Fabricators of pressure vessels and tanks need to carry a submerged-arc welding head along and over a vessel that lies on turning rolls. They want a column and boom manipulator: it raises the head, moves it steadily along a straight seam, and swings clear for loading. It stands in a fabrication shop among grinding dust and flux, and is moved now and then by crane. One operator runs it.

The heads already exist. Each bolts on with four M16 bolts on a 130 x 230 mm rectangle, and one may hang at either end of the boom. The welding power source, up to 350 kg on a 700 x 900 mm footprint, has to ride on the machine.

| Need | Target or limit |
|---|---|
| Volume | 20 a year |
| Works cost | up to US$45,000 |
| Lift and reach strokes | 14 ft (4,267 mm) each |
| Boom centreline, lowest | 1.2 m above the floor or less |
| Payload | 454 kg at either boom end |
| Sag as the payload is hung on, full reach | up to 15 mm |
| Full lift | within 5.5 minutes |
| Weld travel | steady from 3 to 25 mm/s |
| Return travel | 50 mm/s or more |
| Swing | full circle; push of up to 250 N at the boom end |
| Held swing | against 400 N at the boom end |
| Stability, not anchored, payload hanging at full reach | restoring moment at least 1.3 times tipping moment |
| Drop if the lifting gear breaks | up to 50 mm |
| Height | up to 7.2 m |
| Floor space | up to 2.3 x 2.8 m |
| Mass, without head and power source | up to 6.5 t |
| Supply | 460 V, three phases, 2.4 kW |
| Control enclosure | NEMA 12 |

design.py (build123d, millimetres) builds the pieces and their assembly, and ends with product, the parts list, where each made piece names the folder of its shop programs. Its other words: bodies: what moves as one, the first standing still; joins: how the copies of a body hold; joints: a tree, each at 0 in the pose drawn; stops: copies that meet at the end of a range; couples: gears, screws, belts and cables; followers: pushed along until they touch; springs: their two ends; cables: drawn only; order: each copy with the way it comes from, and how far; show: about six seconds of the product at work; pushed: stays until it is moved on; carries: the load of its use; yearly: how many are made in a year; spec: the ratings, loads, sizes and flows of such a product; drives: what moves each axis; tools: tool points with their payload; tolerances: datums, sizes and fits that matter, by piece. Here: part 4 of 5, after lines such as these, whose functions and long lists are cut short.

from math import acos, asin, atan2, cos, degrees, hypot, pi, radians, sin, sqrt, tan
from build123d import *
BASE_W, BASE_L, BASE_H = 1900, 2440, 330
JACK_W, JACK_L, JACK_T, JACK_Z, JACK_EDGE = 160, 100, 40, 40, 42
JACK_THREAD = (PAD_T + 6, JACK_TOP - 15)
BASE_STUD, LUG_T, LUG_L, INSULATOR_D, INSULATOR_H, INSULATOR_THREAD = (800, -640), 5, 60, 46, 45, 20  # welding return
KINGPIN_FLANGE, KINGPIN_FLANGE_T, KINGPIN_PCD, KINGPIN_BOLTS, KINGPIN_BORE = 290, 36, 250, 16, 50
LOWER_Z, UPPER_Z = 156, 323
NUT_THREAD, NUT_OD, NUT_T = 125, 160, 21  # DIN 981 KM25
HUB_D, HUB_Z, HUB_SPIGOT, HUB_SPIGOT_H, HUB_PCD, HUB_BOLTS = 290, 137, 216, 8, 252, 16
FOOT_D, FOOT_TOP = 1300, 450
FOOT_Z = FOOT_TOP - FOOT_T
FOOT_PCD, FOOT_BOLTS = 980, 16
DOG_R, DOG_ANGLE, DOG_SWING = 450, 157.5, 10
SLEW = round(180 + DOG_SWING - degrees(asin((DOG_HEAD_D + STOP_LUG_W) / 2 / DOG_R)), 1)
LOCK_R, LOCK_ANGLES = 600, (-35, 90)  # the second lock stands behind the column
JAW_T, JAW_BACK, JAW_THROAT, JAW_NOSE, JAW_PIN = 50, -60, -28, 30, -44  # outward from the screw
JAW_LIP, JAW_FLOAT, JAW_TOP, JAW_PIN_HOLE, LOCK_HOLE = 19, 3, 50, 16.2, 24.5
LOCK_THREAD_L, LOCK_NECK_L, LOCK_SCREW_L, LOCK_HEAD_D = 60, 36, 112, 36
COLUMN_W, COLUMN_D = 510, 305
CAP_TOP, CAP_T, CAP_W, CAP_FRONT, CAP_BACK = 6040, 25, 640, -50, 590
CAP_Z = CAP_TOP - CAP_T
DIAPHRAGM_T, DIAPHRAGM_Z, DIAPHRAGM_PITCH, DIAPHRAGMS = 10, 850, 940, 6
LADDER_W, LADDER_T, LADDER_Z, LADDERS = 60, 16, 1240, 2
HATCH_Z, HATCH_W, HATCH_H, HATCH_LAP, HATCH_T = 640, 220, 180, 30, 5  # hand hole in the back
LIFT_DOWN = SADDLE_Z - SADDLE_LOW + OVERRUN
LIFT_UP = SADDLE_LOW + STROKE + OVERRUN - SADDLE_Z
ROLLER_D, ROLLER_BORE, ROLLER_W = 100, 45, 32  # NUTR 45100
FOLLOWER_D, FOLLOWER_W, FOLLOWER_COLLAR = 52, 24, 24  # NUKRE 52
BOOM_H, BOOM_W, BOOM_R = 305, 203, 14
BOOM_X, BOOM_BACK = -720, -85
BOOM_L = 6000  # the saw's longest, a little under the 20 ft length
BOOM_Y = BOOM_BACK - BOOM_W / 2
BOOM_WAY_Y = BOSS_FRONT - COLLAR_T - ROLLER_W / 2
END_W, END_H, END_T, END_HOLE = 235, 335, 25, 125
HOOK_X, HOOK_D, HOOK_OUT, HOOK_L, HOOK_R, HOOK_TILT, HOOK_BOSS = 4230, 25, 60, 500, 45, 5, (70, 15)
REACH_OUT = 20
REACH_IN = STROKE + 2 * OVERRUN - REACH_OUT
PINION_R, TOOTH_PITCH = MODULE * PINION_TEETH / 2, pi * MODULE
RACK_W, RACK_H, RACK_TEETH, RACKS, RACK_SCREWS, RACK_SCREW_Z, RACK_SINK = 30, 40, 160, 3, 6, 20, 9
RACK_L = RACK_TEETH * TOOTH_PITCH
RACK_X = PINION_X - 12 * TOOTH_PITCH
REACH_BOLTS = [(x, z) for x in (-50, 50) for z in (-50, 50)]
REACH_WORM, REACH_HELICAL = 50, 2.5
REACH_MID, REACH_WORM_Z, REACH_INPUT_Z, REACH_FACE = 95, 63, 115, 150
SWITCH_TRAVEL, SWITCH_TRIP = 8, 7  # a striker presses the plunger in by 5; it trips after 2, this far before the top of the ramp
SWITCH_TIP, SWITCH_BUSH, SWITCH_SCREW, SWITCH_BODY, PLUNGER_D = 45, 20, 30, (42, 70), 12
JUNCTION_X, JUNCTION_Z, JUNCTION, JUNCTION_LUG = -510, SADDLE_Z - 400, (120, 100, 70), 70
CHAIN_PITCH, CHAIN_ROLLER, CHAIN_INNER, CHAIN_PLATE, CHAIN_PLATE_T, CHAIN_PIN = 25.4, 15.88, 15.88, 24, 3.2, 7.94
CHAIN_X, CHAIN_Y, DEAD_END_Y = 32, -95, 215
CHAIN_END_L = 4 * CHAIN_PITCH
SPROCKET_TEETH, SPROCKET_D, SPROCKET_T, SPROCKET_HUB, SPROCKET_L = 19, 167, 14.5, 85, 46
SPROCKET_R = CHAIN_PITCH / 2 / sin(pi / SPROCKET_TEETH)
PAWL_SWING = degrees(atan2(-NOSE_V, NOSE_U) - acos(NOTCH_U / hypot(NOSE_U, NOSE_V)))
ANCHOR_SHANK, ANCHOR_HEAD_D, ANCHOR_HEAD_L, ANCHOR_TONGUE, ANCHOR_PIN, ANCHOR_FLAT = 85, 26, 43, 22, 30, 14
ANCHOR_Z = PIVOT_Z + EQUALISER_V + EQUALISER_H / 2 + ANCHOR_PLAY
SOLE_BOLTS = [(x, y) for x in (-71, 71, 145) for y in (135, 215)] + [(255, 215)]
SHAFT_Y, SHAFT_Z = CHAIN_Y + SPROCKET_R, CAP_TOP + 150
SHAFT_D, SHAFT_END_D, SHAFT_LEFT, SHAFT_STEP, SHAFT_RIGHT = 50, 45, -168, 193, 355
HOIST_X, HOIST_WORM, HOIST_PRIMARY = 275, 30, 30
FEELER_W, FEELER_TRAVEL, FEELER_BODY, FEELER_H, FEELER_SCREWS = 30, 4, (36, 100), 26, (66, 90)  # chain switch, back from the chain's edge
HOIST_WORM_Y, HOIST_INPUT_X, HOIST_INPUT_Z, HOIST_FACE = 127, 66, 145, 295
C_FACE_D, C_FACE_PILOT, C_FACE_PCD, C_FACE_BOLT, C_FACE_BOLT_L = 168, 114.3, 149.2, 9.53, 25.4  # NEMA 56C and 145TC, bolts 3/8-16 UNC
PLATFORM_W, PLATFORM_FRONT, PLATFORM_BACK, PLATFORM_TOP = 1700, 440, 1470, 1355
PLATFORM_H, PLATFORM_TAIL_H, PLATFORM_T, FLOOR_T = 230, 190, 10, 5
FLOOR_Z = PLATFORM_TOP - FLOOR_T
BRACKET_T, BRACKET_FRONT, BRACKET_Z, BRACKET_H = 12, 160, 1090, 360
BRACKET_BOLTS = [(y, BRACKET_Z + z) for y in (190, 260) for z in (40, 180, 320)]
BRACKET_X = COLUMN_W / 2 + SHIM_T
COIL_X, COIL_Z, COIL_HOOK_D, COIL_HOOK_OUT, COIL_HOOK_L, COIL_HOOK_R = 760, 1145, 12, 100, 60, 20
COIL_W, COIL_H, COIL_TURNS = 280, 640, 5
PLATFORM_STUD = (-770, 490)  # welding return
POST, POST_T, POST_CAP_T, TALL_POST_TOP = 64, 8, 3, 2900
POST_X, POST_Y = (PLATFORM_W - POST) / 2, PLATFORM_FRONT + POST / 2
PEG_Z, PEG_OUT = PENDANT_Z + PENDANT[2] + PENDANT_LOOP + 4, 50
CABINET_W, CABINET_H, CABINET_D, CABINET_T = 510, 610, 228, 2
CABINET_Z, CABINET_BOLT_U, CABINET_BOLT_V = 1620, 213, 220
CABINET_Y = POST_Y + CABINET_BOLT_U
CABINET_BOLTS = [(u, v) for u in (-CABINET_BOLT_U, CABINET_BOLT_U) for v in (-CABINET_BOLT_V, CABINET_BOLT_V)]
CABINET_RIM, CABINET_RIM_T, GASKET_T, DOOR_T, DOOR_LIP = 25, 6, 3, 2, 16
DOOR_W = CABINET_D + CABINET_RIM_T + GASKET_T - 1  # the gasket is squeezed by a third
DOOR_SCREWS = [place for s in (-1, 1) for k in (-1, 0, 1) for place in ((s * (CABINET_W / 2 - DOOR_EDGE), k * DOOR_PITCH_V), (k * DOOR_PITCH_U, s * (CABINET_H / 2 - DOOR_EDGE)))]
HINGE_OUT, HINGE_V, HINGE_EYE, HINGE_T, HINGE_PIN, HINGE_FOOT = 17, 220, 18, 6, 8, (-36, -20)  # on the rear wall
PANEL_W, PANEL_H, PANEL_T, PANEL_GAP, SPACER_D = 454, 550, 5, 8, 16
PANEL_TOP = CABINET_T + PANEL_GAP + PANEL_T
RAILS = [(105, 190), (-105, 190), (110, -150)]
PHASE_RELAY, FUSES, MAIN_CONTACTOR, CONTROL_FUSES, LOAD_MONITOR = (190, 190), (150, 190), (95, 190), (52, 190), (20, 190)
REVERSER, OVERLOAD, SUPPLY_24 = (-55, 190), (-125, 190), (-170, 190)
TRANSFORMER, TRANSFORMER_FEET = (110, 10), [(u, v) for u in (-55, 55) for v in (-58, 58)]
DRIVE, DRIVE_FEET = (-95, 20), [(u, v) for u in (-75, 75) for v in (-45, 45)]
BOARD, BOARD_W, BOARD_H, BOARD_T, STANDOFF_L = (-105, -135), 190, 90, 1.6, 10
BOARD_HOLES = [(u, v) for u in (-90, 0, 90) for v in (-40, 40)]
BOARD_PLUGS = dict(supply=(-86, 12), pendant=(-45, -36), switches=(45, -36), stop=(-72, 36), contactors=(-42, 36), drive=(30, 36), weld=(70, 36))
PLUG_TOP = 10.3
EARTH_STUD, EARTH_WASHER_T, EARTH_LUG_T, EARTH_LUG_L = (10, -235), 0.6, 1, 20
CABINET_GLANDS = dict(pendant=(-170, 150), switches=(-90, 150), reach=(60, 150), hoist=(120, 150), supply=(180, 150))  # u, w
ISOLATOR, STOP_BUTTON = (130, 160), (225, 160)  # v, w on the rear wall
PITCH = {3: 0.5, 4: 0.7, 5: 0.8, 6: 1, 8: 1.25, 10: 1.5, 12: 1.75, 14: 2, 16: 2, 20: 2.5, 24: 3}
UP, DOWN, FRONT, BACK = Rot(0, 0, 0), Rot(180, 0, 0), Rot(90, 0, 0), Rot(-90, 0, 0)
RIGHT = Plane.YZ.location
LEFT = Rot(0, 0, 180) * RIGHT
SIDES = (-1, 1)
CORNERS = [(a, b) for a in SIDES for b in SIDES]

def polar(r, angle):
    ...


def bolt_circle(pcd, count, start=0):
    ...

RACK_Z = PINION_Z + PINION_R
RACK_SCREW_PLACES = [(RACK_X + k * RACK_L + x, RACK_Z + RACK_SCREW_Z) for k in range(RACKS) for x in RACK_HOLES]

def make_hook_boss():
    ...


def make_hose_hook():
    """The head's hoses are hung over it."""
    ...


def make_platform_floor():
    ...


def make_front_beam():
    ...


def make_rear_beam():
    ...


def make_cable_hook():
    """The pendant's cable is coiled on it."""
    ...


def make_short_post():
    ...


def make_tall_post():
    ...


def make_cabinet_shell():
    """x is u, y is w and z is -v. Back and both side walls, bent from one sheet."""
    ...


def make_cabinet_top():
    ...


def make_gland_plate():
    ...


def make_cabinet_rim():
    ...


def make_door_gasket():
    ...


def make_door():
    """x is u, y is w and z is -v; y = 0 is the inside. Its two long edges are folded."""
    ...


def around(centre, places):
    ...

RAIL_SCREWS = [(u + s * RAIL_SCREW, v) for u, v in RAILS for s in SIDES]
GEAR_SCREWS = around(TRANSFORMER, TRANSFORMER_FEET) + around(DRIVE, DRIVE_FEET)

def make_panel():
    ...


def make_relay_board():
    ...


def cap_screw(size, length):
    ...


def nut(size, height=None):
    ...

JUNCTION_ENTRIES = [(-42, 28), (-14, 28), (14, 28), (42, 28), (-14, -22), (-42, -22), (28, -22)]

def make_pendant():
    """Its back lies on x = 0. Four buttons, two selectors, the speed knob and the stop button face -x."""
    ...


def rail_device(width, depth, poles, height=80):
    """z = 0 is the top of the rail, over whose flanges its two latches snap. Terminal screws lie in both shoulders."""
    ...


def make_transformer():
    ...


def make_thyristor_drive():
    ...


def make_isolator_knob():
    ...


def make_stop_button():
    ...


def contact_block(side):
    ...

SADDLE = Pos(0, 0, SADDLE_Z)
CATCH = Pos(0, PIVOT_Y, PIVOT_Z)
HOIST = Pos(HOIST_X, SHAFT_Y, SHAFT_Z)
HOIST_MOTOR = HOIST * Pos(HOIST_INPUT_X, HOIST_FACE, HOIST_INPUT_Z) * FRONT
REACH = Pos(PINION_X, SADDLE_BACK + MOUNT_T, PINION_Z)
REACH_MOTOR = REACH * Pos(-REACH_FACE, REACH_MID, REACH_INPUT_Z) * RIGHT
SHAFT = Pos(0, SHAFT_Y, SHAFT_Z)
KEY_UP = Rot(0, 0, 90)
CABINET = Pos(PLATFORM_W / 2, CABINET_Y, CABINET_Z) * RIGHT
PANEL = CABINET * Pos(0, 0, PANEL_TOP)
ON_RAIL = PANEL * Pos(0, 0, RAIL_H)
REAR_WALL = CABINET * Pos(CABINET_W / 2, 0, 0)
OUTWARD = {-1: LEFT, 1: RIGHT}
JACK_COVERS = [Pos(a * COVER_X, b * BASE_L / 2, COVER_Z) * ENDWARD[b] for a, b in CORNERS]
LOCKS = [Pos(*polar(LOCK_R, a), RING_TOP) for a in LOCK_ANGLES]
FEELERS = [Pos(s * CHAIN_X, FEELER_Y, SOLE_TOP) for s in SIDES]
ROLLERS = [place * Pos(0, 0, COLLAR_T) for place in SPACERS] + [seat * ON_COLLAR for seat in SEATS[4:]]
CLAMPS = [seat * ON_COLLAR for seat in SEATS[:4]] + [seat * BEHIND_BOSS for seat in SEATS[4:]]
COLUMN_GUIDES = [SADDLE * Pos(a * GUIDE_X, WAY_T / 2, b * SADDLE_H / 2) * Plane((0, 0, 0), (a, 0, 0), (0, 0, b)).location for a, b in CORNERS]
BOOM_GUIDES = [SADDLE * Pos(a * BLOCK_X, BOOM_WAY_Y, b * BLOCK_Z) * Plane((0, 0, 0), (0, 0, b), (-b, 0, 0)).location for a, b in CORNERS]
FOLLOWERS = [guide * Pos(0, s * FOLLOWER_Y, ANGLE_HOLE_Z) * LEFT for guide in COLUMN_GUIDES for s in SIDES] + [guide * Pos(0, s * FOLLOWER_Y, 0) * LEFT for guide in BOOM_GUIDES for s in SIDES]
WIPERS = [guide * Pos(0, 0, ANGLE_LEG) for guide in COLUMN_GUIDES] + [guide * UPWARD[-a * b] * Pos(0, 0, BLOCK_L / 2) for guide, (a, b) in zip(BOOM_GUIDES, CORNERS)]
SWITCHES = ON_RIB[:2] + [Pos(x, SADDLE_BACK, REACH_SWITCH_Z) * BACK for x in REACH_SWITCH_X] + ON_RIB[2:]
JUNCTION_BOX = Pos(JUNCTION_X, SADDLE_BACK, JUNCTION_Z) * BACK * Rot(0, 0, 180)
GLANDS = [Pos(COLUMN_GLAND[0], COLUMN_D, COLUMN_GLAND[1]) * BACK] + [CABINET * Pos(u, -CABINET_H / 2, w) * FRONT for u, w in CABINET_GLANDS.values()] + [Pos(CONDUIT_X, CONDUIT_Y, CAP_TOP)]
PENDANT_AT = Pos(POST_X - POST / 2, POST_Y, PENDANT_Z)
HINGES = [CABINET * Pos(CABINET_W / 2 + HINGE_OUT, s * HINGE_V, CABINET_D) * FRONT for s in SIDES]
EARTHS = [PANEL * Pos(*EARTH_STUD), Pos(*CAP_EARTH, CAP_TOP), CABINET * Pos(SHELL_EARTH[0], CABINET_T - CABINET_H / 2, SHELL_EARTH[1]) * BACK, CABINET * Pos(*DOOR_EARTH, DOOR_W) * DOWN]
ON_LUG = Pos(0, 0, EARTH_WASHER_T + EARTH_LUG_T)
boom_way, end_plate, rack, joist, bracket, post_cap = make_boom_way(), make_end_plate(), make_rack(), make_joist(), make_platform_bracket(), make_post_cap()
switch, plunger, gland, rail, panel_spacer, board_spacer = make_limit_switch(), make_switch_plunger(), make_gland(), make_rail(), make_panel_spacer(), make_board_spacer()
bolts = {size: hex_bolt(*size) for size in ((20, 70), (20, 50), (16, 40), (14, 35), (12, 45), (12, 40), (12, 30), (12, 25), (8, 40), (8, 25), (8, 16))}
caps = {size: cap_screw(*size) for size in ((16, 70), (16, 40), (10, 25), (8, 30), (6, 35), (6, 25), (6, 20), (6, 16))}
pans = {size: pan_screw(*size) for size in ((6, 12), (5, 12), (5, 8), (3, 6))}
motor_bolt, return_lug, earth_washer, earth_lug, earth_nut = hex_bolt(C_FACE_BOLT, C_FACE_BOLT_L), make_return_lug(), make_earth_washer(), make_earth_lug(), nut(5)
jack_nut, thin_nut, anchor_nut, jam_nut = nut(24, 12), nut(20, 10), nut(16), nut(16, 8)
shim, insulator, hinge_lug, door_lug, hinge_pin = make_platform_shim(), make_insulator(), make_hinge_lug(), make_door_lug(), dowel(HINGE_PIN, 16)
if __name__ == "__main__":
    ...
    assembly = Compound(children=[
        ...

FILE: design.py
        *[SADDLE * Pos(x, BOOM_Y, 0) * RIGHT * end_plate for x in (BOOM_X - END_T, BOOM_X + BOOM_L)],  # End plate
        *[Pos(RACK_X + k * RACK_L, BOOM_BACK, RACK_Z) * DOWN * rack for k in range(RACKS)],  # Rack
        *[Pos(x, BOOM_BACK + RACK_W - RACK_SINK, z) * BACK * caps[8, 30] for x, z in RACK_SCREW_PLACES],  # Rack screw
        SADDLE * Pos(HOOK_X, BOOM_BACK - BOOM_W, 0) * FRONT * make_hook_boss(),  # Hook boss-1
        SADDLE * Pos(HOOK_X, BOOM_BACK - BOOM_W, 0) * FRONT * Rot(0, 0, HOOK_TILT) * make_hose_hook(),  # Hose hook-1

        Pos(0, 0, FLOOR_Z) * make_platform_floor(),  # Platform floor-1
        Pos(0, PLATFORM_FRONT + PLATFORM_T, FLOOR_Z) * FRONT * make_front_beam(),  # Front beam-1
        Pos(0, PLATFORM_BACK, FLOOR_Z) * FRONT * make_rear_beam(),  # Rear beam-1
        *[Pos(s * x - PLATFORM_T / 2, 0, FLOOR_Z) * RIGHT * joist for x in ((PLATFORM_W - PLATFORM_T) / 2, BRACKET_X + BRACKET_T / 2) for s in SIDES],  # Joist
        *[Pos(x, 0, BRACKET_Z) * RIGHT * bracket for x in (-BRACKET_X - BRACKET_T, BRACKET_X)],  # Platform bracket
        *[Pos(x, 0, BRACKET_Z) * RIGHT * shim for x in (-BRACKET_X, COLUMN_W / 2)],  # Platform shim
        *[Pos(s * (BRACKET_X + BRACKET_T), y, z) * OUTWARD[s] * bolts[12, 30] for s in SIDES for y, z in BRACKET_BOLTS],  # Platform bolt
        Pos(COIL_X, PLATFORM_FRONT, COIL_Z) * FRONT * KEY_UP * make_cable_hook(),  # Cable hook-1
        Pos(*PLATFORM_STUD, FLOOR_Z) * DOWN * nut(12),  # Return nut-1
        Pos(POST_X, POST_Y, PLATFORM_TOP) * make_tall_post(),  # Tall post-1
        Pos(POST_X, CABINET_Y + CABINET_BOLT_U, PLATFORM_TOP) * make_short_post(),  # Short post-1
        *[Pos(POST_X, y, z) * post_cap for y, z in ((POST_Y, TALL_POST_TOP), (CABINET_Y + CABINET_BOLT_U, CABINET_Z + CABINET_H / 2))],  # Post cap
        Pos(POST_X - POST / 2 - PEG_OUT, POST_Y, PEG_Z) * LEFT * cap_screw(8, 60),  # Pendant peg-1
        Pos(POST_X - POST / 2, POST_Y, PEG_Z) * LEFT * nut(8),  # Peg nut-1
        PENDANT_AT * make_pendant(),  # Pendant-1

        CABINET * Pos(0, CABINET_H / 2, 0) * FRONT * make_cabinet_shell(),  # Cabinet shell-1
        CABINET * Pos(0, CABINET_H / 2, 0) * FRONT * make_cabinet_top(),  # Cabinet top-1
        CABINET * Pos(0, CABINET_T - CABINET_H / 2, 0) * FRONT * make_gland_plate(),  # Gland plate-1
        CABINET * Pos(0, 0, CABINET_D) * make_cabinet_rim(),  # Cabinet rim-1
        CABINET * Pos(0, 0, CABINET_D + CABINET_RIM_T) * make_door_gasket(),  # Door gasket-1
        CABINET * Pos(0, CABINET_H / 2, DOOR_W) * FRONT * make_door(),  # Door-1
        *[place * hinge_lug for place in HINGES],  # Hinge lug
        *[place * Pos(0, 0, -HINGE_T) * door_lug for place in HINGES],  # Door lug
        *[place * Pos(0, 0, HINGE_T) * DOWN * hinge_pin for place in HINGES],  # Hinge pin
        *[CABINET * Pos(u, v, DOOR_W + DOOR_T) * pans[6, 12] for u, v in DOOR_SCREWS],  # Door screw
        *[CABINET * Pos(u, v, CABINET_T) * panel_spacer for u, v in CABINET_BOLTS],  # Panel spacer
        PANEL * Pos(0, 0, -PANEL_T) * make_panel(),  # Panel-1
        *[PANEL * Pos(u, v) * bolts[8, 25] for u, v in CABINET_BOLTS],  # Cabinet bolt
        *[PANEL * Pos(u, v) * rail for u, v in RAILS],  # Rail
        *[PANEL * Pos(u, v, 1) * pans[5, 8] for u, v in RAIL_SCREWS],  # Rail screw
        ON_RAIL * Pos(*FUSES) * rail_device(54, 70, 3),  # Main fuses-1
        ON_RAIL * Pos(*MAIN_CONTACTOR) * rail_device(45, 86, 4),  # Main contactor-1
        ON_RAIL * Pos(*CONTROL_FUSES) * rail_device(36, 70, 2),  # Control fuses-1
        ON_RAIL * Pos(*PHASE_RELAY) * rail_device(18, 65, 2),  # Phase relay-1
        ON_RAIL * Pos(*LOAD_MONITOR) * rail_device(23, 90, 3),  # Load monitor-1
        ON_RAIL * Pos(*REVERSER) * rail_device(88, 86, 8),  # Lift contactors-1
        ON_RAIL * Pos(*OVERLOAD) * rail_device(45, 80, 4),  # Overload relay-1
        ON_RAIL * Pos(*SUPPLY_24) * rail_device(40, 100, 4),  # Control supply-1
        ON_RAIL * Pos(*RAILS[2]) * rail_device(140, 45, 20, 60),  # Terminals-1
        PANEL * Pos(*TRANSFORMER) * make_transformer(),  # Transformer-1
        PANEL * Pos(*DRIVE) * make_thyristor_drive(),  # Thyristor drive-1
        *[PANEL * Pos(u, v, 3) * pans[5, 8] for u, v in GEAR_SCREWS],  # Gear screw
        *[place * earth_washer for place in EARTHS],  # Earth lock washer
        *[place * Pos(0, 0, EARTH_WASHER_T) * earth_lug for place in EARTHS],  # Earth lug
        *[place * ON_LUG * pans[5, 8] for place in EARTHS[:2]],  # Earth screw
        *[place * Pos(0, 0, -sheet) * DOWN * pans[5, 12] for place, sheet in zip(EARTHS[2:], (CABINET_T, DOOR_T))],  # Earth stud
        *[place * ON_LUG * earth_nut for place in EARTHS[2:]],  # Earth nut
        *[PANEL * Pos(u, v) * board_spacer for u, v in around(BOARD, BOARD_HOLES)],  # Board spacer
        PANEL * Pos(*BOARD, STANDOFF_L) * make_relay_board(),  # Relay board-1
        *[PANEL * Pos(u, v, STANDOFF_L + BOARD_T) * pans[3, 6] for u, v in around(BOARD, BOARD_HOLES)],  # Board screw
        REAR_WALL * Pos(0, *ISOLATOR) * RIGHT * make_isolator_knob(),  # Isolator knob-1
        REAR_WALL * Pos(-CABINET_T, *ISOLATOR) * RIGHT * contact_block(60),  # Isolator-1
        REAR_WALL * Pos(0, *STOP_BUTTON) * RIGHT * make_stop_button(),  # Stop button-1
        REAR_WALL * Pos(-CABINET_T, *STOP_BUTTON) * RIGHT * contact_block(36),  # Stop contacts-1
        *[place * gland for place in GLANDS],  # Gland
        *[place * Pos(0, 0, -CABINET_T) * DOWN * thin_nut for place in GLANDS[1:-1]],  # Gland nut
    ])


# ---------------------------------------------------------------- product

BEIGE, YELLOW, RED, GREY = "#c6c0aa paint", "#d8b414 paint", "#c23a28 paint", "#4a463e paint"
DARK, BRIGHT = "blackened steel", "steel"
S235, S355, C45, ALLOY = "mild steel S235", "structural steel S355", "steel C45", "alloy steel 42CrMo4"
X, Y, Z = Vector(1, 0, 0), Vector(0, 1, 0), Vector(0, 0, 1)


def made(material, finish, names, **more):
    return {name: {"folder": name.lower().replace(" ", "_"), "material": material, "finish": finish, **more} for name in names.split(", ")}


def unit(bought, finish, **parts):
    """The parts of one bought unit, each with its grams and threads."""
    return {name.replace("_", " "): {"bought": bought, "finish": finish, "material": "PA6" if "plastic" in finish else "steel", "grams": grams, "threads": threads} for name, (grams, *threads) in parts.items()}


def thread(d, start, end, male=False, pitch=None):
    return {"male": male, "d": d, "pitch": pitch or PITCH[d], "from": start, "to": end}


def copies(name, *numbers):
    """copies("Pin", 3) is all three; copies("Pin", [1, 3]) picks some."""
    return [f"{name}-{k}" for k in (range(1, numbers[0] + 1) if isinstance(numbers[0], int) else numbers[0])]


def pairs(how, first, second):
    return [[a, b, how] for a, b in zip(first, second, strict=True)]


def joined(how, first, second):
    return [[a, b, how] for a in first for b in second]


def put(names, way=None, travel=None, **more):
    return {"put": [names] if isinstance(names, str) else names, **({"from": list(way), "travel": travel} if way else {}), **more}


def singly(name, numbers, way, travel):
    return [put(f"{name}-{k}", way, travel) for k in numbers]


def group(name, steps):
    return {"group": name, "steps": steps}


def facing(place):
    return (place * Pos(0, 0, 1)).position - place.position


def put_along(names, places, travel):
    """Each copy, or each list of copies, comes in along the z axis of its place."""
    steps = {}
    for name, place in zip(names, places, strict=True):
        steps.setdefault(tuple(round(v, 4) + 0.0 for v in facing(place)), []).extend([name] if isinstance(name, str) else name)
    return [put(some, way, travel) for way, some in steps.items()]


def twice(places):
    return [place for place in places for _ in SIDES]


def listed(steps):
    return [name for step in steps for name in (listed(step["steps"]) if "group" in step else step["put"]) if name[0] != "@"]


UNC_16 = 1.59
MOTOR_THREADS = [thread(C_FACE_BOLT, [x, y, 0], [x, y, -18], pitch=UNC_16) for x, y in bolt_circle(C_FACE_PCD, 4, 45)]
PIECES = {
    **made(S235, BEIGE, "Deck, Base side, Inlet side, Base end, Well, Cross rib, Long rib, Diagonal rib, Belly plate, Jack cover, Lashing ear, Lashing bar, Foot stop, Top stop, Conduit"),
    **made(S235, BEIGE, "Guard roof, Guard front, Guard back, Chain keeper, Stop block, Striker, Spring bridge, Platform floor, Front beam, Rear beam, Joist, Platform bracket, Short post, Post cap"),
    **made(S235, BEIGE, "Cabinet shell, Cabinet top, Gland plate, Cabinet rim, Door, Hinge lug, Door lug, Hook boss, Cable hook, Column cover, Conduit clip"),
    **made(S235, BEIGE, "Jack block", threads=[thread(24, [0, 0, JACK_T], [0, 0, 0])]),
    **made(S235, BEIGE, "Tall post", threads=[thread(8, [s * POST / 2, 0, z - PLATFORM_TOP], [s * (POST / 2 - POST_T), 0, z - PLATFORM_TOP]) for s, z in ((-1, PEG_Z), (1, CABINET_Z - CABINET_BOLT_V), (1, CABINET_Z + CABINET_BOLT_V))]),
    **made(S235, GREY, "Lock ring, Ring spacer"),
    **made(S235, "zinc steel", "Wiper plate, Panel, Panel spacer, Sprocket spacer, Platform shim"),
    **made(S355, BEIGE, "Kingpin seat, Trunnion, Lock eye, Column face, Column back, Column left, Column right, Diaphragm, Ladder, Cap, Cap gusset, Foot gusset, Hoist sole, Hoist cheek, Torque lug"),
    **made(S355, BEIGE, "Saddle plate, Roller boss, Saddle shelf, Saddle gusset, Saddle rib, Switch rib, Reducer plate, Column guide, Boom guide, Boom tube, End plate, Foot"),
    **made(S355, GREY, "Lock jaw", threads=[thread(24, [0, JAW_TOP, JAW_T / 2], [0, JAW_FLOAT, JAW_T / 2])]),
    **made(ALLOY, BEIGE, "Lock screw", threads=[thread(24, [0, 0, 0], [0, 0, LOCK_THREAD_L], male=True)]),
    **made(S355, GREY, "Turntable, Stop lug, Hose hook"),
    **made(S355, DARK, "Clamp washer, Roller spacer, Stop dog"),
    **made(S355, YELLOW, "Hanger plate, Hanger lug, Tilt stop, Equaliser"),
    **made(S355, RED, "Catch cheek"),
    **made(C45, DARK, "Seal ring, Hub, Eccentric, Sprocket, Pinion, Rack"),
    **made(ALLOY, DARK, "Kingpin, Hoist shaft, Roller stud, Catch pin"),
    **made(ALLOY, DARK, "Column way, Boom way"),
    **made(ALLOY, YELLOW, "Chain anchor", threads=[thread(16, [0, 0, -ANCHOR_SHANK], [0, 0, -4], male=True)]),
    **made(ALLOY, RED, "Pawl"),
    **made("phosphor bronze", "bronze", "Lock tip, Pawl bush"),
    **made("spring steel", DARK, "Pawl spring"),
    **made("felt", "dark grey felt", "Wiper"),
    **made("foam", "black foam", "Door gasket"),
    **made("rubber NBR", "black rubber", "Kingpin grommet, Foot grommet"),
    **made("FR4", "green", "Relay board"),
    **{name: {"bought": size} for size, names in {
        "ISO4017 M20x50": "Shaft bolt", "ISO4017 M16x40": "Column guide bolt", "ISO4017 M14x35": "Bearing bolt", "ISO4017 M12x45": "Boom guide bolt",
        "ISO4017 M12x40": "Reducer plate bolt", "ISO4017 M12x30": "Platform bolt", "ISO4017 M12x25": "Return bolt", "ISO4017 M8x40": "Bridge bolt", "ISO4017 M8x25": "Cabinet bolt, Cover bolt",
        "ISO4017 M8x16": "Guard bolt, Column cover bolt", "ISO4017 M20x70": "Kingpin bolt, Foot bolt, Reducer bolt", "ISO4762 M16x70": "Hub screw", "ISO4762 M6x35": "Chain switch screw", "ISO4762 M16x40": "Sole screw",
        "ISO4762 M10x25": "Reducer screw", "ISO4762 M8x30": "Rack screw, Stop screw", "ISO4762 M8x60": "Pendant peg", "ISO4762 M6x25": "Striker screw", "ISO4762 M6x20": "Wiper screw", "ISO4762 M6x16": "Switch screw, Junction screw",
        "ISO7045 M6x12": "Door screw", "ISO7045 M5x12": "Inlet screw, Earth stud", "ISO7045 M5x8": "Rail screw, Gear screw, Earth screw", "ISO7045 M3x6": "Board screw",
        "ISO4026 M10x12": "Sprocket set screw", "ISO4026 M8x8": "Insert set screw", "ISO4026 M6x10": "Pinion set screw", "ISO2338 16x60": "Foot dowel, Jaw pin", "ISO2338 8x16": "Hinge pin", "ISO2338 10x35": "Column guide dowel, Boom guide dowel",
        "ISO4035 M24": "Levelling nut", "ISO4035 M20x1.5": "Follower nut, Gland nut", "ISO4035 M16": "Jam nut", "ISO4032 M16": "Anchor nut", "ISO4032 M12": "Return nut", "ISO4032 M8": "Peg nut", "ISO4032 M5": "Earth nut", "ISO7040 M16": "Pin nut",
    }.items() for name in names.split(", ")},
    "Stud bolt": {"bought": "ISO4017 M20x50", "finish": DARK},
    "Long stud bolt": {"bought": "ISO4017 M20x70", "finish": DARK},
    **unit("swivel levelling foot M24 x 100, base 80, 55 kN", "zinc steel", Jack_pad=[450], Levelling_screw=[330, thread(24, [0, 0, JACK_THREAD[1]], [0, 0, JACK_THREAD[0]], male=True)]),
    **unit("conical seat DIN 6319 D 19", DARK, Swivel_seat=[18]),
    **unit("spherical washer DIN 6319 C 17", DARK, Swivel_washer=[13]),
    **unit("hexagon bolt 3/8-16 UNC x 1 in, grade 5", "zinc steel", Motor_bolt=[19, thread(C_FACE_BOLT, [0, 0, 0], [0, 0, -C_FACE_BOLT_L], male=True, pitch=UNC_16)]),
    **unit("taper roller bearing 32934, 170 x 230 x 38", BRIGHT, Lower_cone=[3050], Lower_cup=[1450]),
    **unit("taper roller bearing 32026 X, 130 x 200 x 45", BRIGHT, Upper_cone=[3400], Upper_cup=[1550]),
    **unit("lock nut KM25, M125 x 2", DARK, Kingpin_nut=[1150, thread(NUT_THREAD, [0, 0, 0], [0, 0, NUT_T], pitch=2)]),
    **unit("tab washer MB25", BRIGHT, Tab_washer=[130]),
    "Hub seal": {"bought": "radial shaft seal 230 x 260 x 15", "finish": "black rubber", "material": "rubber NBR", "grams": 220},
    "Torque bush": {"bought": "rubber-bonded torque arm bush 20 x 45 x 44", "finish": "black rubber", "material": "rubber NR", "grams": 190},
    **unit("grease nipple DIN 71412 M10 x 1.5", "zinc steel", Grease_nipple=[8, thread(10, [0, 0, 0], [0, 0, -7], male=True)]),
    **unit("yoke track roller bearing NUTR 45100", DARK, Roller_core=[470], Roller_tyre=[960]),
    **unit("eccentric cam follower bearing NUKRE 52", DARK, Follower_stud=[220, thread(20, [0, 0, -18], [0, 0, -41], male=True, pitch=1.5)], Follower_tyre=[250]),
    **unit("flange bearing UCF210", BEIGE, Flange_bearing=[1700], Bearing_insert=[800, thread(8, [32, 0, 47.5], [SHAFT_D / 2, 0, 47.5])]),
    **unit("parallel key DIN 6885 A 14 x 9 x 140", BRIGHT, Sprocket_key=[135]),
    **unit("parallel key DIN 6885 A 14 x 9 x 125", BRIGHT, Reducer_key=[120]),
    **unit("roller chain ANSI 80 with connecting link, 78 kN", DARK, Chain_end=[300]),
    **unit("roller chain ANSI 80, 78 kN, 6 m long", DARK, Chain_wrap=[690]),
    **unit("shaft-mounted double worm reducer 900:1, 1760 N m, hollow output 45, input 145TC, with torque arm", BEIGE, Hoist_reducer=[44000], Hoist_wheel=[9000], Hoist_worm=[3200], Hoist_input=[1200]),
    **unit("brake motor 1.5 hp 460 V 2.2 A 1750 rpm, 145TC, spring-applied brake 14 N m", BEIGE, Hoist_motor=[15000, *MOTOR_THREADS], Hoist_rotor=[6000], Hoist_brake=[5000]),
    **unit("helical worm reducer 125:1, 260 N m, shaft 30, input 56C", BEIGE, Reach_reducer=[13000, *[thread(10, [x, 0, z], [x, 21, z]) for x, z in REACH_BOLTS]], Reach_wheel=[3000], Reach_worm=[1000], Reach_input=[300]),
    **unit("permanent-magnet DC motor 3/4 hp 180 V 3.8 A 1750 rpm, 56C, with tachometer 50 V per 1000 rpm", BEIGE, Reach_motor=[10000, *MOTOR_THREADS], Reach_rotor=[4500], Tachometer=[900]),
    **unit("limit switch with sprung plunger, travel 8, 1 NC, 24 V 2 A, IP67", GREY, Limit_switch=[260], Switch_plunger=[35]),
    **unit("slack chain switch with sprung, guided shoe plunger, travel 8, 1 NO, 24 V 2 A, IP67", GREY, Chain_switch=[150], Chain_feeler=[60]),
    **unit("junction box with terminals and glands, IP65", BEIGE, Junction_box=[700]),
    **unit("flanged supply inlet 480 V 20 A, three poles and earth, in an earthed metal shell", GREY, Supply_inlet=[280]),
    **unit("pendant station 24 V with four buttons, two selectors, speed knob and emergency stop", "#c9b574 plastic", Pendant=[1100]),
    **unit("cable gland M20 x 1.5", "black plastic", Gland=[20, thread(20, [0, 0, 0], [0, 0, -14], male=True, pitch=1.5)]),
    **unit("insulating bush for 3/4 in conduit", "black plastic", Conduit_bush=[3]),
    **unit("insulating bush for 3 in conduit", "black plastic", Kingpin_bush=[22]),
    **unit("standoff insulator M12, 45 high, male and female, 1000 V", "black plastic", Return_insulator=[170, thread(12, [0, 0, 0], [0, 0, -INSULATOR_THREAD], male=True), thread(12, [0, 0, INSULATOR_H], [0, 0, INSULATOR_H - INSULATOR_THREAD])]),
    **unit("serrated lock washer DIN 6798 A 5.3", "zinc steel", Earth_lock_washer=[0.3]),
    **unit("ring terminal lug M5 for 2.5 mm2", "tin", Earth_lug=[2]),
    **unit("ring terminal lug M12 for 95 mm2", "tin", Return_lug=[60]),
    **unit("top hat rail 35 x 7.5 x 200", "zinc steel", Rail=[66]),
    **unit("hexagon spacer M3 x 10, male and female", "brass", Board_spacer=[2, thread(3, [0, 0, 0], [0, 0, -6], male=True), thread(3, [0, 0, STANDOFF_L], [0, 0, 3])]),
    **unit("fuse holder, three poles, with time-delay fuses 600 V 10 A, clips on the rail", "white plastic", Main_fuses=[190]),
    **unit("fuse holder, two poles, with time-delay fuses 600 V 5 A, clips on the rail", "white plastic", Control_fuses=[130]),
    **unit("contactor, four poles, 600 V 12 A, coil 24 V DC, clips on the rail", "grey plastic", Main_contactor=[480]),
    **unit("interlocked reversing contactors 600 V 9 A, coils 24 V DC, clip on the rail", "grey plastic", Lift_contactors=[1000]),
    **unit("overload relay 1.6 to 2.5 A, clips on the rail", "black plastic", Overload_relay=[200]),
    **unit("phase sequence and phase failure relay 460 V, clips on the rail", "grey plastic", Phase_relay=[80]),
    **unit("motor power monitor 460 V 5 A, with starting delay, clips on the rail", "grey plastic", Load_monitor=[180]),
    **unit("power supply 230 V to 24 V 60 W, clips on the rail", "grey plastic", Control_supply=[330]),
    **unit("terminal strip, 20 ways, six of them earth, 600 V 20 A, clips on the rail", "grey plastic", Terminals=[260]),
    **unit("transformer 460 V to 230 V, 1500 VA", DARK, Transformer=[12500]),
    **unit("reversing thyristor drive 230 V to 180 V DC, 5 A, with isolated control inputs, tachometer input and dynamic braking through 27 ohm", "aluminium", Thyristor_drive=[900]),
    **unit("rotary isolator switch, three poles, 600 V 25 A", "black plastic", Isolator_knob=[70, thread(22, [0, 0, 0], [0, 0, -16], male=True, pitch=1)], Isolator=[160, thread(22, [0, 0, 0], [0, 0, -17], pitch=1)]),
    **unit("emergency stop button, 2 NC, 24 V 4 A", "red plastic", Stop_button=[45, thread(22, [0, 0, 0], [0, 0, -16], male=True, pitch=1)], Stop_contacts=[40, thread(22, [0, 0, 0], [0, 0, -17], pitch=1)]),
}

# ---- order of assembly

RIBS = copies("Cross rib", 2) + copies("Long rib", 2) + copies("Diagonal rib", 4)
BASE_STEPS = [
    put("Deck-1"), put("Base side-1", X, 50), put("Inlet side-1", -X, 50), put(copies("Base end", 2), -Z, 340),
    put("Well-1", -Z, 320), put("Kingpin seat-1", -Z, 100), put(RIBS, -Z, 320), put("Belly plate-1", -Z, 60), put(copies("Jack block", 4), -Z, 100),
    put("Ring spacer-1", Z, 40), put("Lock ring-1", Z, 40), put("Trunnion-1", -X, 80), put("Trunnion-2", X, 80),
    put(copies("Lashing ear", [1, 2]), -X, 70), put(copies("Lashing ear", [3, 4]), X, 70), put(copies("Lashing bar", 2), Y, 240),
    *[step for k, (a, b) in enumerate(CORNERS, 1) for step in (
        put([f"Levelling screw-{k}", f"Jack pad-{k}"], -Z, 130), put(f"Levelling nut-{k}", path=[[0, 0, 50], [-40 * a, 0, 0], [0, 120 * b, 0]]))],
    *put_along(copies("Jack cover", 4), JACK_COVERS, 30), *put_along(copies("Cover bolt", 16), twice(twice(JACK_COVERS)), 30),
    put("Supply inlet-1", -X, 80), put(copies("Inlet screw", 4), -X, 25), put("Return insulator-1", Z, 30), *singly("Return lug", (1, 2), Z, 30), put("Return bolt-1", Z, 30),
    put("Kingpin-1", Z, 300), put(copies("Kingpin bolt", KINGPIN_BOLTS), Z, 340), put("Kingpin grommet-1", -Z, 70), put("Kingpin bush-1", Z, 20),
]
HUB_STEPS = [
    put("Hub-1"), put("Upper cup-1", Z, 60), put("Lower cup-1", -Z, 70), put("Hub seal-1", -Z, 20),
]
SLEW_STEPS = [
    put("Seal ring-1", Z, 290), put("Lower cone-1", Z, 260), group("hub", HUB_STEPS), put("@hub", Z, 280), put("Upper cone-1", Z, 80), put("Tab washer-1", Z, 35), put("Kingpin nut-1", Z, 35),
    put("Stop dog-1", Z, 40), *[put(f"Lock jaw-{k}", (*polar(-1, a), 0), 70) for k, a in enumerate(LOCK_ANGLES, 1)],
    group("turntable", [put("Turntable-1"), put("Stop lug-1", -Z, 30)]), put("@turntable", Z, 90), put(copies("Hub screw", HUB_BOLTS), Z, 100),
]
# The jaw pins are pressed up into the foot while the column lies on its trestles, against an anvil on the foot's top face; they enter the jaws as the column is set down.
COLUMN_STEPS = [
    put("Column face-1"), put(copies("Diaphragm", DIAPHRAGMS), Y, 50), put("Column left-1", -X, 50), put("Column right-1", X, 50), put("Column back-1", Y, 50),
    put("Column way-1", -X, 60), put("Column way-2", X, 60), *singly("Ladder", (1, 2), -Y, 30), put("Foot-1", -Z, 50), put("Cap-1", Z, 50),
    put(copies("Cap gusset", 2) + copies("Foot gusset", 2), Y, 350), put("Foot stop-1", Z, 60), put(copies("Top stop", 2), -Y, 50), put("Conduit-1", -X, 100), put(copies("Conduit clip", 2), -X, 100),
    put(copies("Jaw pin", 2), -Z, 40),
    put(copies("Striker", [1, 2, 5, 6]), -X, 60), put(copies("Striker screw", [1, 2, 3, 4, 9, 10, 11, 12]), -X, 40), put("Gland-1", Y, 30), put("Gland-7", Z, 30), put("Conduit bush-1", -Z, 20),
    put("Earth lock washer-2", Z, 20), put("Earth lug-2", Z, 20), put("Earth screw-2", Z, 20),
]
LOCK_STEPS = [step for k in (1, 2) for step in (
    group(f"lock {k}", [put(f"Lock screw-{k}"), put(f"Lock eye-{k}", Z, 30), put(f"Lock tip-{k}", -Z, 25)]), put(f"@lock {k}", Z, 110))]
HATCH_STEPS = [put("Foot grommet-1", path=[[0, 0, HATCH_Z - FOOT_TOP], [0, 350, 0]]), put("Column cover-1", Y, 30), put(copies("Column cover bolt", 4), Y, 25)]
HOIST_STEPS = [
    put("Hoist sole-1"), put(copies("Hoist cheek", 2), Z, 50), put(copies("Chain keeper", 3), Z, 140), put("Torque lug-1", Z, 50),
    *[step for k in (3, 4) for step in (put(f"Chain anchor-{k}", -Z, 100), put(f"Anchor nut-{k}", Z, 80), put(f"Jam nut-{k}", Z, 60), put(f"Chain end-{k}", in_place="threaded"))],
    *[put([f"Chain switch-{k}", f"Chain feeler-{k}"], path=[[0, 0, 10], [0, -200, 0]]) for k in (1, 2)], put(copies("Chain switch screw", 4), Z, 40),
    *[put(name, path=[[0, 0, -10], [0, -250, 0]]) for name in ("Sprocket-1", "Sprocket spacer-1", "Sprocket-2")],
    group("hoist shaft", [put("Hoist shaft-1"), put("Sprocket key-1", Z, 20)]), put("@hoist shaft", -X, 480), put(copies("Sprocket set screw", 2), Z, 120),
    put(copies("Chain wrap", 2), in_place="threaded"),
    put(["Flange bearing-1", "Bearing insert-1"], -X, 70), put(["Flange bearing-2", "Bearing insert-2"], X, 260),
    put(copies("Bearing bolt", 4), -X, 45), put(copies("Bearing bolt", range(5, 9)), X, 45), put(copies("Insert set screw", 2), Z, 100),
    put("Reducer key-1", Z, 20), group("hoist reducer", [put(["Hoist reducer-1", "Hoist wheel-1", "Hoist worm-1", "Hoist input-1"]), put("Torque bush-1", X, 50)]), put("@hoist reducer", X, 330),
    put("Clamp washer-9", X, 20), put("Shaft bolt-1", X, 60), put("Reducer bolt-1", X, 80),
    put(["Hoist motor-1", "Hoist rotor-1", "Hoist brake-1"], Y, 80), *singly("Motor bolt", range(1, 5), -Y, 35),
]
GUARD_STEPS = [
    group("guard", [put("Guard roof-1"), put("Guard front-1", -Y, 20), put("Guard back-1", Y, 20)]), put("@guard", Z, 420),
    put(copies("Guard bolt", 5), -Y, 25), put(copies("Guard bolt", range(6, 11)), Y, 25),
]

HANGER_STEPS = [
    put("Hanger plate-1"), put(copies("Hanger lug", 2) + copies("Tilt stop", 2), Y, 60), put("Hanger plate-2", Y, 30),
    group("equaliser", [put("Equaliser-1"), *[step for k in (1, 2) for step in (
        put(f"Chain anchor-{k}", Z, 100), *[put(f"{name}-{k}", -Z, 50) for name in ("Swivel seat", "Swivel washer", "Anchor nut", "Jam nut")])]]), put("@equaliser", Z, 150),
    put("Catch pin-3", Y, 110), put("Pin nut-3", -Y, 30),
]
SADDLE_STEPS = [
    put("Saddle plate-1"), put(copies("Roller boss", 8), -Y, 40), put(copies("Saddle shelf", 4), Y, 40), put(copies("Saddle gusset", 4), Y, 170), put(["Switch rib-1", "Saddle rib-1"], Y, 40),
    put(copies("Catch cheek", 2), -Y, 40),
    put(copies("Eccentric", 8), -Y, 80), put(copies("Roller spacer", 4), Y, 30), *put_along(zip(copies("Roller core", 8), copies("Roller tyre", 8)), ROLLERS, 60), *put_along(copies("Roller stud", 8), ROLLERS, 120),
    *put_along(copies("Clamp washer", 8), CLAMPS, 20), *put_along(copies("Long stud bolt", 4) + copies("Stud bolt", 4), CLAMPS, 80), *put_along(copies("Grease nipple", range(2, 10)), ROLLERS, 15),
    group("pawl", [put("Pawl-1"), put("Pawl bush-1", X, 50)]), put("@pawl", -Y, 120), put("Catch pin-1", X, 110), put("Pin nut-1", -X, 30),
    put("Pawl spring-1", -Y, 70), put("Spring bridge-1", -Y, 30), put(copies("Bridge bolt", 2), -Y, 50),
    group("hanger", HANGER_STEPS), put("@hanger", Z, 80), put("Catch pin-2", X, 110), put("Pin nut-2", -X, 30),
    put("Stop block-1", -Y, 30), put(copies("Stop screw", 2), -Y, 50), put("Junction box-1", Y, 30), put(copies("Junction screw", 2), Y, 25),
]
BOOM_STEPS = [
    put("Boom tube-1"), put("Boom way-1", -Z, 60), put("Boom way-2", Z, 60), put("End plate-1", -X, 30), put("End plate-2", X, 30), put("Hook boss-1", -Y, 30), put("Hose hook-1", -Y, 30),
    *[put(name, Y, 40) for name in copies("Rack", RACKS)], put(copies("Rack screw", RACKS * RACK_SCREWS), Y, 50),
    put(copies("Stop block", [2, 3]) + copies("Striker", [3, 4]), Y, 40), put(copies("Stop screw", range(3, 7)) + copies("Striker screw", range(5, 9)), Y, 50),
]


def guide_steps(name, guides, first):
    """Each bracket takes its two cam followers on the bench, and is then slid over the way."""
    steps = []
    for k, guide in enumerate(guides):
        two, outward = [first + 2 * k, first + 2 * k + 1], facing(guide * RIGHT)
        bench = [put(f"{name}-{k + 1}"), put(copies("Follower stud", two) + copies("Follower tyre", two), -outward, 50), put(copies("Follower nut", two), outward, 30)]
        steps += [group(f"{name} {k + 1}", bench), put(f"@{name} {k + 1}", outward, 40)]
    return steps


REACH_DRIVE_STEPS = [
    put(["Reach reducer-1", "Reach wheel-1", "Reach worm-1", "Reach input-1"]), put(["Reach motor-1", "Reach rotor-1", "Tachometer-1"], -X, 70), *singly("Motor bolt", range(5, 9), X, 30),
    put("Reducer plate-1", -Y, 90), put(copies("Reducer screw", 4), -Y, 40), put("Pinion-1", -Y, 60), put("Pinion set screw-1", Z, 25),
]
COLUMN_GUIDE_STEPS = [
    *guide_steps("Column guide", COLUMN_GUIDES, 1), *[put(name, facing(guide), 45) for name, guide in zip(copies("Column guide dowel", 4), COLUMN_GUIDES)], *put_along(copies("Column guide bolt", 16), twice(twice(COLUMN_GUIDES)), 50),
]
FITTING_STEPS = [
    *guide_steps("Boom guide", BOOM_GUIDES, 9), put(copies("Boom guide dowel", 4), Y, 45), put(copies("Boom guide bolt", 8), Y, 55),
    *put_along(copies("Wiper", 8), [place * RIGHT for place in WIPERS], 45), *put_along(copies("Wiper plate", 8), [place * RIGHT for place in WIPERS], 45),
    *put_along(copies("Wiper screw", 16), twice(WIPERS), 22),
    *put_along(zip(copies("Limit switch", 6), copies("Switch plunger", 6)), SWITCHES, 50), *put_along(copies("Switch screw", 12), twice(SWITCHES), 25),
    group("reach drive", REACH_DRIVE_STEPS), put("@reach drive", Y, 450), put(copies("Reducer plate bolt", 4), Y, 220),
    put(copies("Chain end", 2), in_place="threaded"),
]
RAIL_GEAR = {"Rail-1": ["Load monitor-1", "Control fuses-1", "Main contactor-1", "Main fuses-1", "Phase relay-1"], "Rail-2": ["Lift contactors-1", "Overload relay-1", "Control supply-1"], "Rail-3": ["Terminals-1"]}
PANEL_STEPS = [
    put("Panel-1"), put(copies("Rail", 3), X, 20), put(copies("Rail screw", 6), X, 20),
    *[put(name, X, 20) for gear in RAIL_GEAR.values() for name in gear],
    put(["Transformer-1", "Thyristor drive-1", "Earth lock washer-1"], X, 20), put("Earth lug-1", X, 20),
    put(copies("Gear screw", 8) + ["Earth screw-1"] + copies("Board spacer", 6), X, 20), put("Relay board-1", X, 20), put(copies("Board screw", 6), X, 15),
]
PLATFORM_STEPS = [
    put("Platform floor-1"), put(["Front beam-1", "Rear beam-1"], -Z, 40), put(copies("Joist", 4), -Z, 240), put(copies("Platform bracket", 2), -Y, 40),
    put(["Tall post-1", "Short post-1"], Z, 40), put(copies("Post cap", 2), Z, 20), put("Cable hook-1", -Y, 30),
    put("Return insulator-2", Z, 30), put("Return nut-1", -Z, 30), *singly("Return lug", (3, 4), Z, 30), put("Return bolt-2", Z, 30),
]


def stud_steps(k):
    """An earth stud goes in from outside, and takes washer, lug and nut inside."""
    inward = facing(EARTHS[k + 1])
    return [put(f"Earth stud-{k}", -inward, 20), *[put(name, inward, 20) for name in (f"Earth lock washer-{k + 2}", f"Earth lug-{k + 2}", f"Earth nut-{k}")]]


CABINET_STEPS = [
    group("cabinet", [put("Cabinet shell-1"), put("Cabinet top-1", Z, 20), put("Gland plate-1", -Z, 20), put("Cabinet rim-1", X, 20), put(copies("Hinge lug", 2), Y, 20), *stud_steps(1)]), put("@cabinet", X, 40),
    put(copies("Panel spacer", 4), X, 240), group("panel", PANEL_STEPS), put("@panel", X, 240), put(copies("Cabinet bolt", 4), X, 250),
    put(copies("Gland", range(2, 7)), -Z, 25), put(copies("Gland nut", 5), Z, 20),
    put(["Isolator knob-1", "Stop button-1"], Y, 25), put(["Isolator-1", "Stop contacts-1"], -Y, 25),
    put("Door gasket-1", X, 20), group("door", [put("Door-1"), put(copies("Door lug", 2), Y, 20), *stud_steps(2)]), put("@door", X, 30), put(copies("Hinge pin", 2), Z, 20), put(copies("Door screw", len(DOOR_SCREWS)), X, 20),
    group("peg", [put("Pendant peg-1"), put("Peg nut-1", X, 20)]), put("@peg", -X, 40), put("Pendant-1", path=[[0, 0, 4], [-60, 0, 0]]),
]
MAST_STEPS = [
    group("column", COLUMN_STEPS), put("@column", Z, 60), put(copies("Foot dowel", 2), Z, 70), *singly("Foot bolt", range(1, FOOT_BOLTS + 1), Z, 80), put("Grease nipple-1", Z, 15), *LOCK_STEPS, *HATCH_STEPS,
    group("hoist", HOIST_STEPS), put("@hoist", Z, 200), put(copies("Sole screw", len(SOLE_BOLTS)), Z, 50), *GUARD_STEPS,
    group("platform", PLATFORM_STEPS), put("@platform", Y, 200), put(copies("Platform shim", 2), -Z, BRACKET_H + 10),
    put(copies("Platform bolt", 6), -X, 40), put(copies("Platform bolt", range(7, 13)), X, 40), *CABINET_STEPS,
]
CARRIAGE_STEPS = [group("saddle", SADDLE_STEPS), put("@saddle", -Y, 300), *COLUMN_GUIDE_STEPS, group("boom", BOOM_STEPS), put("@boom", -Y, 150), *FITTING_STEPS]

# ---- bodies and joints

MOVING = {
    "dog": ["Stop dog-1"],
    **{f"jaw {k}": [f"Lock jaw-{k}"] for k in (1, 2)},
    **{f"lock {k}": [f"Lock screw-{k}", f"Lock eye-{k}", f"Lock tip-{k}"] for k in (1, 2)},
    "hoist shaft": ["Hoist shaft-1", "Sprocket key-1", "Reducer key-1", "Sprocket spacer-1", "Hoist wheel-1", "Clamp washer-9", "Shaft bolt-1", *[c for n in ("Sprocket", "Sprocket set screw", "Chain wrap", "Bearing insert", "Insert set screw") for c in copies(n, 2)]],
    "hoist worm": ["Hoist worm-1"],
    "hoist rotor": ["Hoist rotor-1", "Hoist input-1"],
    "pawl": ["Pawl-1", "Pawl bush-1", "Catch pin-2", "Pin nut-2", *listed(HANGER_STEPS), *copies("Chain end", 2)],
    "boom": listed(BOOM_STEPS),
    "pinion": ["Pinion-1", "Pinion set screw-1", "Reach wheel-1"],
    "reach worm": ["Reach worm-1"],
    "reach rotor": ["Reach rotor-1", "Reach input-1"],
    **{f"roller {k}": [f"Roller tyre-{k}"] for k in range(1, 9)},
    **{f"follower {k}": [f"Follower tyre-{k}"] for k in range(1, 17)},
    **{f"switch {k}": [f"Switch plunger-{k}"] for k in range(1, 7)},
    **{f"feeler {k}": [f"Chain feeler-{k}"] for k in (1, 2)},
}
ON_KINGPIN = ["Seal ring-1", "Lower cone-1", "Upper cone-1", "Tab washer-1", "Kingpin nut-1"]
ELSEWHERE = ON_KINGPIN + [name for names in MOVING.values() for name in names]
BODIES = {
    "base": listed(BASE_STEPS) + ON_KINGPIN,
    "mast": [name for name in listed(SLEW_STEPS + MAST_STEPS) if name not in ELSEWHERE],
    "saddle": [name for name in listed(CARRIAGE_STEPS) if name not in ELSEWHERE],
    **MOVING,
}


def joint(name, kind, on, place, moves=None, **more):
    """About or along the z axis of place."""
    return {"name": name, "type": kind, "on": on, "moves": moves or name, "at": list(place.position), "axis": [round(v, 6) for v in facing(place)], **more}


UNLOCKED = {"lock 1": 720, "lock 2": 720}
# Lift and reach run from hard stop to hard stop, which is the stroke and an overrun at each end.
JOINTS = [
    joint("slew", "hinge", "base", Pos(0, 0, UPPER_Z), "mast", range=[-SLEW, SLEW], after=UNLOCKED, holds_by=["Lock tip-1", "Lock ring-1"]),
    joint("dog", "hinge", "base", Pos(0, 0, BASE_H), range=[-DOG_SWING, DOG_SWING]),
    joint("lift", "slide", "mast", SADDLE, "saddle", range=[-LIFT_DOWN, LIFT_UP]),
    joint("reach", "slide", "saddle", SADDLE * Pos(0, BOOM_WAY_Y, 0) * RIGHT, "boom", range=[-REACH_IN, REACH_OUT]),
    *[joint(f"jaw {k}", "slide", "mast", Pos(*polar(LOCK_R + JAW_PIN, a), FOOT_Z), range=[-JAW_FLOAT, 0]) for k, a in enumerate(LOCK_ANGLES, 1)],
    *[joint(f"lock {k}", "screw", f"jaw {k}", place, pitch=PITCH[24], range=[0, 30 * 360], comes_out=True) for k, place in enumerate(LOCKS, 1)],
    joint("hoist shaft", "hinge", "mast", SHAFT * RIGHT),
    joint("hoist worm", "hinge", "mast", HOIST * Pos(0, HOIST_WORM_Y, 0)),
    joint("hoist rotor", "hinge", "mast", HOIST_MOTOR),
    joint("pawl", "hinge", "saddle", CATCH * RIGHT, range=[0, round(PAWL_SWING, 2)], holds_by="load"),
    joint("pinion", "hinge", "saddle", REACH * BACK),
    joint("reach worm", "hinge", "saddle", REACH * Pos(0, REACH_MID, REACH_WORM_Z) * RIGHT),
    joint("reach rotor", "hinge", "saddle", REACH_MOTOR),
    *[joint(f"roller {k}", "hinge", "saddle", place * Pos(0, 0, ROLLER_W / 2)) for k, place in enumerate(ROLLERS, 1)],
    *[joint(f"follower {k}", "hinge", "saddle", place * Pos(0, 0, FOLLOWER_W / 2)) for k, place in enumerate(FOLLOWERS, 1)],
    *[joint(f"switch {k}", "slide", "saddle", place, range=[0, SWITCH_TRAVEL]) for k, place in enumerate(SWITCHES, 1)],
    *[joint(f"feeler {k}", "slide", "mast", place * Pos(0, FEELER_BODY[0], FEELER_H / 2 + 1) * BACK, range=[-FEELER_TRAVEL, FEELER_TRAVEL]) for k, place in enumerate(FEELERS, 1)],
]
ROLLER_WAYS = [("lift", f"Column way-{(a + 3) // 2}") for a, b in CORNERS] + [("reach", f"Boom way-{(b + 3) // 2}") for a, b in CORNERS]
SPROCKET_TURN = SPROCKET_TEETH * CHAIN_PITCH
COUPLES = [
    {"follows": "hoist shaft", "drive": "lift", "ratio": -360 / SPROCKET_TURN, "cable": True},
    {"follows": "hoist worm", "drive": "hoist shaft", "ratio": HOIST_WORM, "between": ["Hoist worm-1", "Hoist wheel-1"], "unit": True},
    {"follows": "hoist rotor", "drive": "hoist worm", "ratio": HOIST_PRIMARY, "between": ["Hoist input-1", "Hoist worm-1"], "unit": True},
    {"follows": "pinion", "drive": "reach", "ratio": degrees(1 / PINION_R), "between": ["Pinion-1", "Rack-1"]},
    {"follows": "reach worm", "drive": "pinion", "ratio": REACH_WORM, "between": ["Reach worm-1", "Reach wheel-1"], "unit": True},
    {"follows": "reach rotor", "drive": "reach worm", "ratio": -REACH_HELICAL, "between": ["Reach input-1", "Reach worm-1"], "unit": True},
    *[{"follows": f"roller {k}", "drive": drive, "between": [f"Roller tyre-{k}", way], "friction": True} for k, (drive, way) in enumerate(ROLLER_WAYS, 1)],
    *[{"follows": f"follower {k}", "drive": drive, "between": [f"Follower tyre-{k}", way], "friction": True} for k, (drive, way) in enumerate(twice(ROLLER_WAYS), 1)],
]

# All welds are MIG fillets or butts, but for the cabinet and the guard, which are TIG welded; ways and lock screws are preheated.
# Base, column, saddle and boom are stress relieved at 600 C before they are machined.
# Set screws, and the bolts and nuts of rollers, guides and drives, go in with threadlocker.
BASE_WALLS = ["Inlet side-1", "Base side-1"]
COLUMN_WALLS = ["Column face-1", "Column left-1", "Column right-1", "Column back-1"]
JOINS = [
    *joined("weld", ["Deck-1"], BASE_WALLS + copies("Base end", 2) + ["Well-1", "Ring spacer-1"] + RIBS), ["Lock ring-1", "Ring spacer-1", "weld"],
    *joined("weld", BASE_WALLS, copies("Base end", 2)),
    *joined("weld", ["Well-1"], ["Kingpin seat-1"] + RIBS), *joined("weld", ["Belly plate-1"], RIBS),
    *pairs("weld", RIBS, BASE_WALLS + copies("Base end", 2) + twice(BASE_WALLS)),
    *pairs("weld", copies("Jack block", 4), twice(BASE_WALLS)), *pairs("weld", copies("Jack block", 4), 2 * copies("Base end", 2)),
    *pairs("weld", copies("Trunnion", 2), BASE_WALLS), *pairs("weld", copies("Lashing ear", 4), twice(BASE_WALLS)), *pairs("weld", copies("Lashing ear", 4), twice(copies("Lashing bar", 2))),
    *joined("press", ["Kingpin-1"], ["Lower cone-1", "Kingpin bush-1"]), *joined("press", ["Hub-1"], ["Lower cup-1", "Upper cup-1", "Hub seal-1"]),
    *joined("press", copies("Foot dowel", 2), ["Turntable-1"]), ["Kingpin grommet-1", "Kingpin-1", "press"], ["Foot grommet-1", "Foot-1", "press"],
    ["Stop lug-1", "Turntable-1", "weld"], *joined("press", copies("Jaw pin", 2), ["Foot-1"]),
    *pairs("weld", copies("Lock screw", 2), copies("Lock eye", 2)), *pairs("press", copies("Lock screw", 2), copies("Lock tip", 2)),
    *joined("weld", COLUMN_WALLS[::3], COLUMN_WALLS[1:3]), *joined("weld", COLUMN_WALLS[:3], copies("Diaphragm", DIAPHRAGMS)), *joined("weld", COLUMN_WALLS, ["Foot-1", "Cap-1"]),
    *pairs("weld", copies("Column way", 2), COLUMN_WALLS[1:3]), *joined("weld", ["Column face-1"], copies("Column way", 2) + copies("Ladder", LADDERS)),
    *joined("weld", copies("Cap gusset", 2), ["Cap-1", "Column back-1"]), *joined("weld", copies("Foot gusset", 2), ["Foot-1", "Column back-1"]),
    ["Foot stop-1", "Foot-1", "weld"], *joined("weld", copies("Top stop", 2), ["Cap-1"]), *joined("weld", ["Conduit-1", *copies("Conduit clip", 2)], ["Column left-1"]), ["Conduit bush-1", "Conduit-1", "press"],
    *joined("weld", copies("Hoist cheek", 2), ["Hoist sole-1"] + copies("Chain keeper", 3)), *joined("weld", ["Guard roof-1"], ["Guard front-1", "Guard back-1"]),
    *joined("press", ["Hoist shaft-1"], ["Sprocket key-1", "Reducer key-1"]), ["Torque lug-1", "Hoist sole-1", "weld"], ["Torque bush-1", "Hoist reducer-1", "press"],
    *joined("weld", ["Saddle plate-1"], copies("Roller boss", 8) + copies("Saddle shelf", 4) + copies("Saddle gusset", 4) + copies("Catch cheek", 2) + ["Switch rib-1", "Saddle rib-1"]),
    *pairs("weld", copies("Saddle shelf", 4), copies("Saddle gusset", 4)),
    *pairs("press", copies("Column guide dowel", 4), copies("Saddle shelf", 4)), *joined("press", copies("Boom guide dowel", 4), ["Saddle plate-1"]),
    ["Pawl bush-1", "Pawl-1", "press"], *joined("weld", copies("Hanger plate", 2), copies("Hanger lug", 2) + copies("Tilt stop", 2)), *pairs("linked", copies("Chain end", 4), copies("Chain anchor", 4)),
    *pairs("linked", copies("Chain wrap", 2), copies("Sprocket", 2)),
    *joined("weld", ["Boom tube-1"], copies("Boom way", 2) + copies("End plate", 2) + ["Hook boss-1"]), ["Hose hook-1", "Hook boss-1", "weld"],
    *joined("weld", ["Platform floor-1"], ["Front beam-1", "Rear beam-1", "Tall post-1", "Short post-1"] + copies("Joist", 4)), *joined("weld", ["Front beam-1", "Rear beam-1"], copies("Joist", 4)),
    *joined("weld", ["Front beam-1"], copies("Platform bracket", 2) + ["Cable hook-1"]), *pairs("weld", copies("Post cap", 2), ["Tall post-1", "Short post-1"]),
    *joined("weld", ["Cabinet shell-1", "Cabinet rim-1"], ["Cabinet top-1", "Gland plate-1"]), ["Cabinet shell-1", "Cabinet rim-1", "weld"], ["Door gasket-1", "Cabinet rim-1", "glue"],
    *joined("weld", copies("Hinge lug", 2), ["Cabinet shell-1"]), *joined("weld", copies("Door lug", 2), ["Door-1"]), *pairs("press", copies("Hinge pin", 2), copies("Hinge lug", 2)),
    *[[name, rail, "snap"] for rail, gear in RAIL_GEAR.items() for name in gear], ["Pendant-1", "Pendant peg-1", "rests"],
]


# ---- cables

def duct(body, points, radius):
    """Straight runs between points, with a bend of that radius at each corner."""
    points = [Vector(p) for p in points]
    ways = [(b - a).normalized() for a, b in zip(points, points[1:])]
    path = [(points[0], ways[0])]
    for corner, before, after in zip(points[1:], ways, ways[1:]):
        back = radius * tan(radians(before.get_angle(after)) / 2)
        path += [(corner - before * back, before), (corner + after * back, after)]
    path.append((points[-1], ways[-1]))
    return [[body, [round(v, 1) for v in p], [round(v, 3) for v in way]] for k, (p, way) in enumerate(path) if k == 0 or (p - path[k - 1][0]).length > 1]


def cable(d, *stretches, finish="black rubber"):
    return {"d": d, "finish": finish, "through": [point for stretch in stretches for point in stretch]}


def on(place, *points):
    return [tuple((place * Pos(*p)).position) for p in points]


def wire(d, finish, *points):
    """A lead inside the cabinet, through points in u, v and w."""
    return cable(d, duct("mast", on(CABINET, *points), 3.4 * d), finish=finish)


def entry(name, *inside):
    """From below the cabinet up through its gland, and on through points in u, v and w."""
    u, w = CABINET_GLANDS[name]
    return on(CABINET, (u, -CABINET_H / 2 - 30, w), *inside)


def plug(name, rise=0):
    """Where a lead leaves its plug on the relay board."""
    return *around(BOARD, [BOARD_PLUGS[name]])[0], PANEL_TOP + STANDOFF_L + BOARD_T + PLUG_TOP + rise


def under(name, z):
    u, w = CABINET_GLANDS[name]
    return PLATFORM_W / 2 + w, CABINET_Y + u, z


def lifting_chain(x):
    """From the hanger up through the sole and onto the sprocket."""
    heights = {"saddle": ANCHOR_Z + ANCHOR_PIN + CHAIN_END_L, "mast": CAP_TOP, "hoist shaft": WRAP_END}
    return cable(CHAIN_PLATE, [[body, [x, CHAIN_Y, z], [0, 0, 1]] for body, z in heights.items()], finish=DARK)


def slack_chain(x):
    """From the sprocket down into the column, and up again to the dead end."""
    back, loop = CHAIN_Y + 2 * SPROCKET_R, CAP_Z - LIFT_DOWN / 2 - 300
    points = [(x, back, WRAP_END), (x, back, loop), (x, DEAD_END_Y, loop), (x, DEAD_END_Y, CAP_TOP - ANCHOR_PIN - CHAIN_END_L)]
    return cable(CHAIN_PLATE, duct("mast", points, SPROCKET_R), finish=DARK)


def earth_lead(k, *points):
    """From an earth lug straight on, and then through points."""
    return cable(5, duct("mast", [*on(EARTHS[k], (EARTH_LUG_L, 0, OFF_LUG)), *points], 17), finish="green plastic")


def switch_lead(k, *between, out=185):
    x, y = JUNCTION_ENTRIES[k]
    return cable(7, duct("saddle", [*on(SWITCHES[(1, 0, 3, 2, 5, 4)[k]], (0, 0, SWITCH_BODY[1] + 14)), *between, *on(JUNCTION_BOX, (x, y, out), (x, y, JUNCTION[2] + 14))], 24))


def coil():
    """The spare length of the pendant's cable, hung in turns on its hook."""
    top, belly = COIL_Z + COIL_HOOK_D / 2 + 5, COIL_Z - 2 * COIL_H / 3
    one = [(COIL_W / 2, belly), (COIL_W / 4, top - COIL_H), (-COIL_W / 4, top - COIL_H), (-COIL_W / 2, belly), (-40, top), (40, top)]
    return [(COIL_X + x, PLATFORM_FRONT - 20 - 12 * (turns + k / len(one)), z) for turns in range(COIL_TURNS) for k, (x, z) in enumerate(one)]


DECK, ON_FOOT, WRAP_END = BASE_H + 9, FOOT_TOP + 9, SHAFT_Z - 1.5 * CHAIN_PITCH
MOTOR_OUT, BOX_OUT = on(REACH_MOTOR, (0, -128, -130))[0], on(JUNCTION_BOX, (*JUNCTION_ENTRIES[-1], JUNCTION[2] + 14))[0]
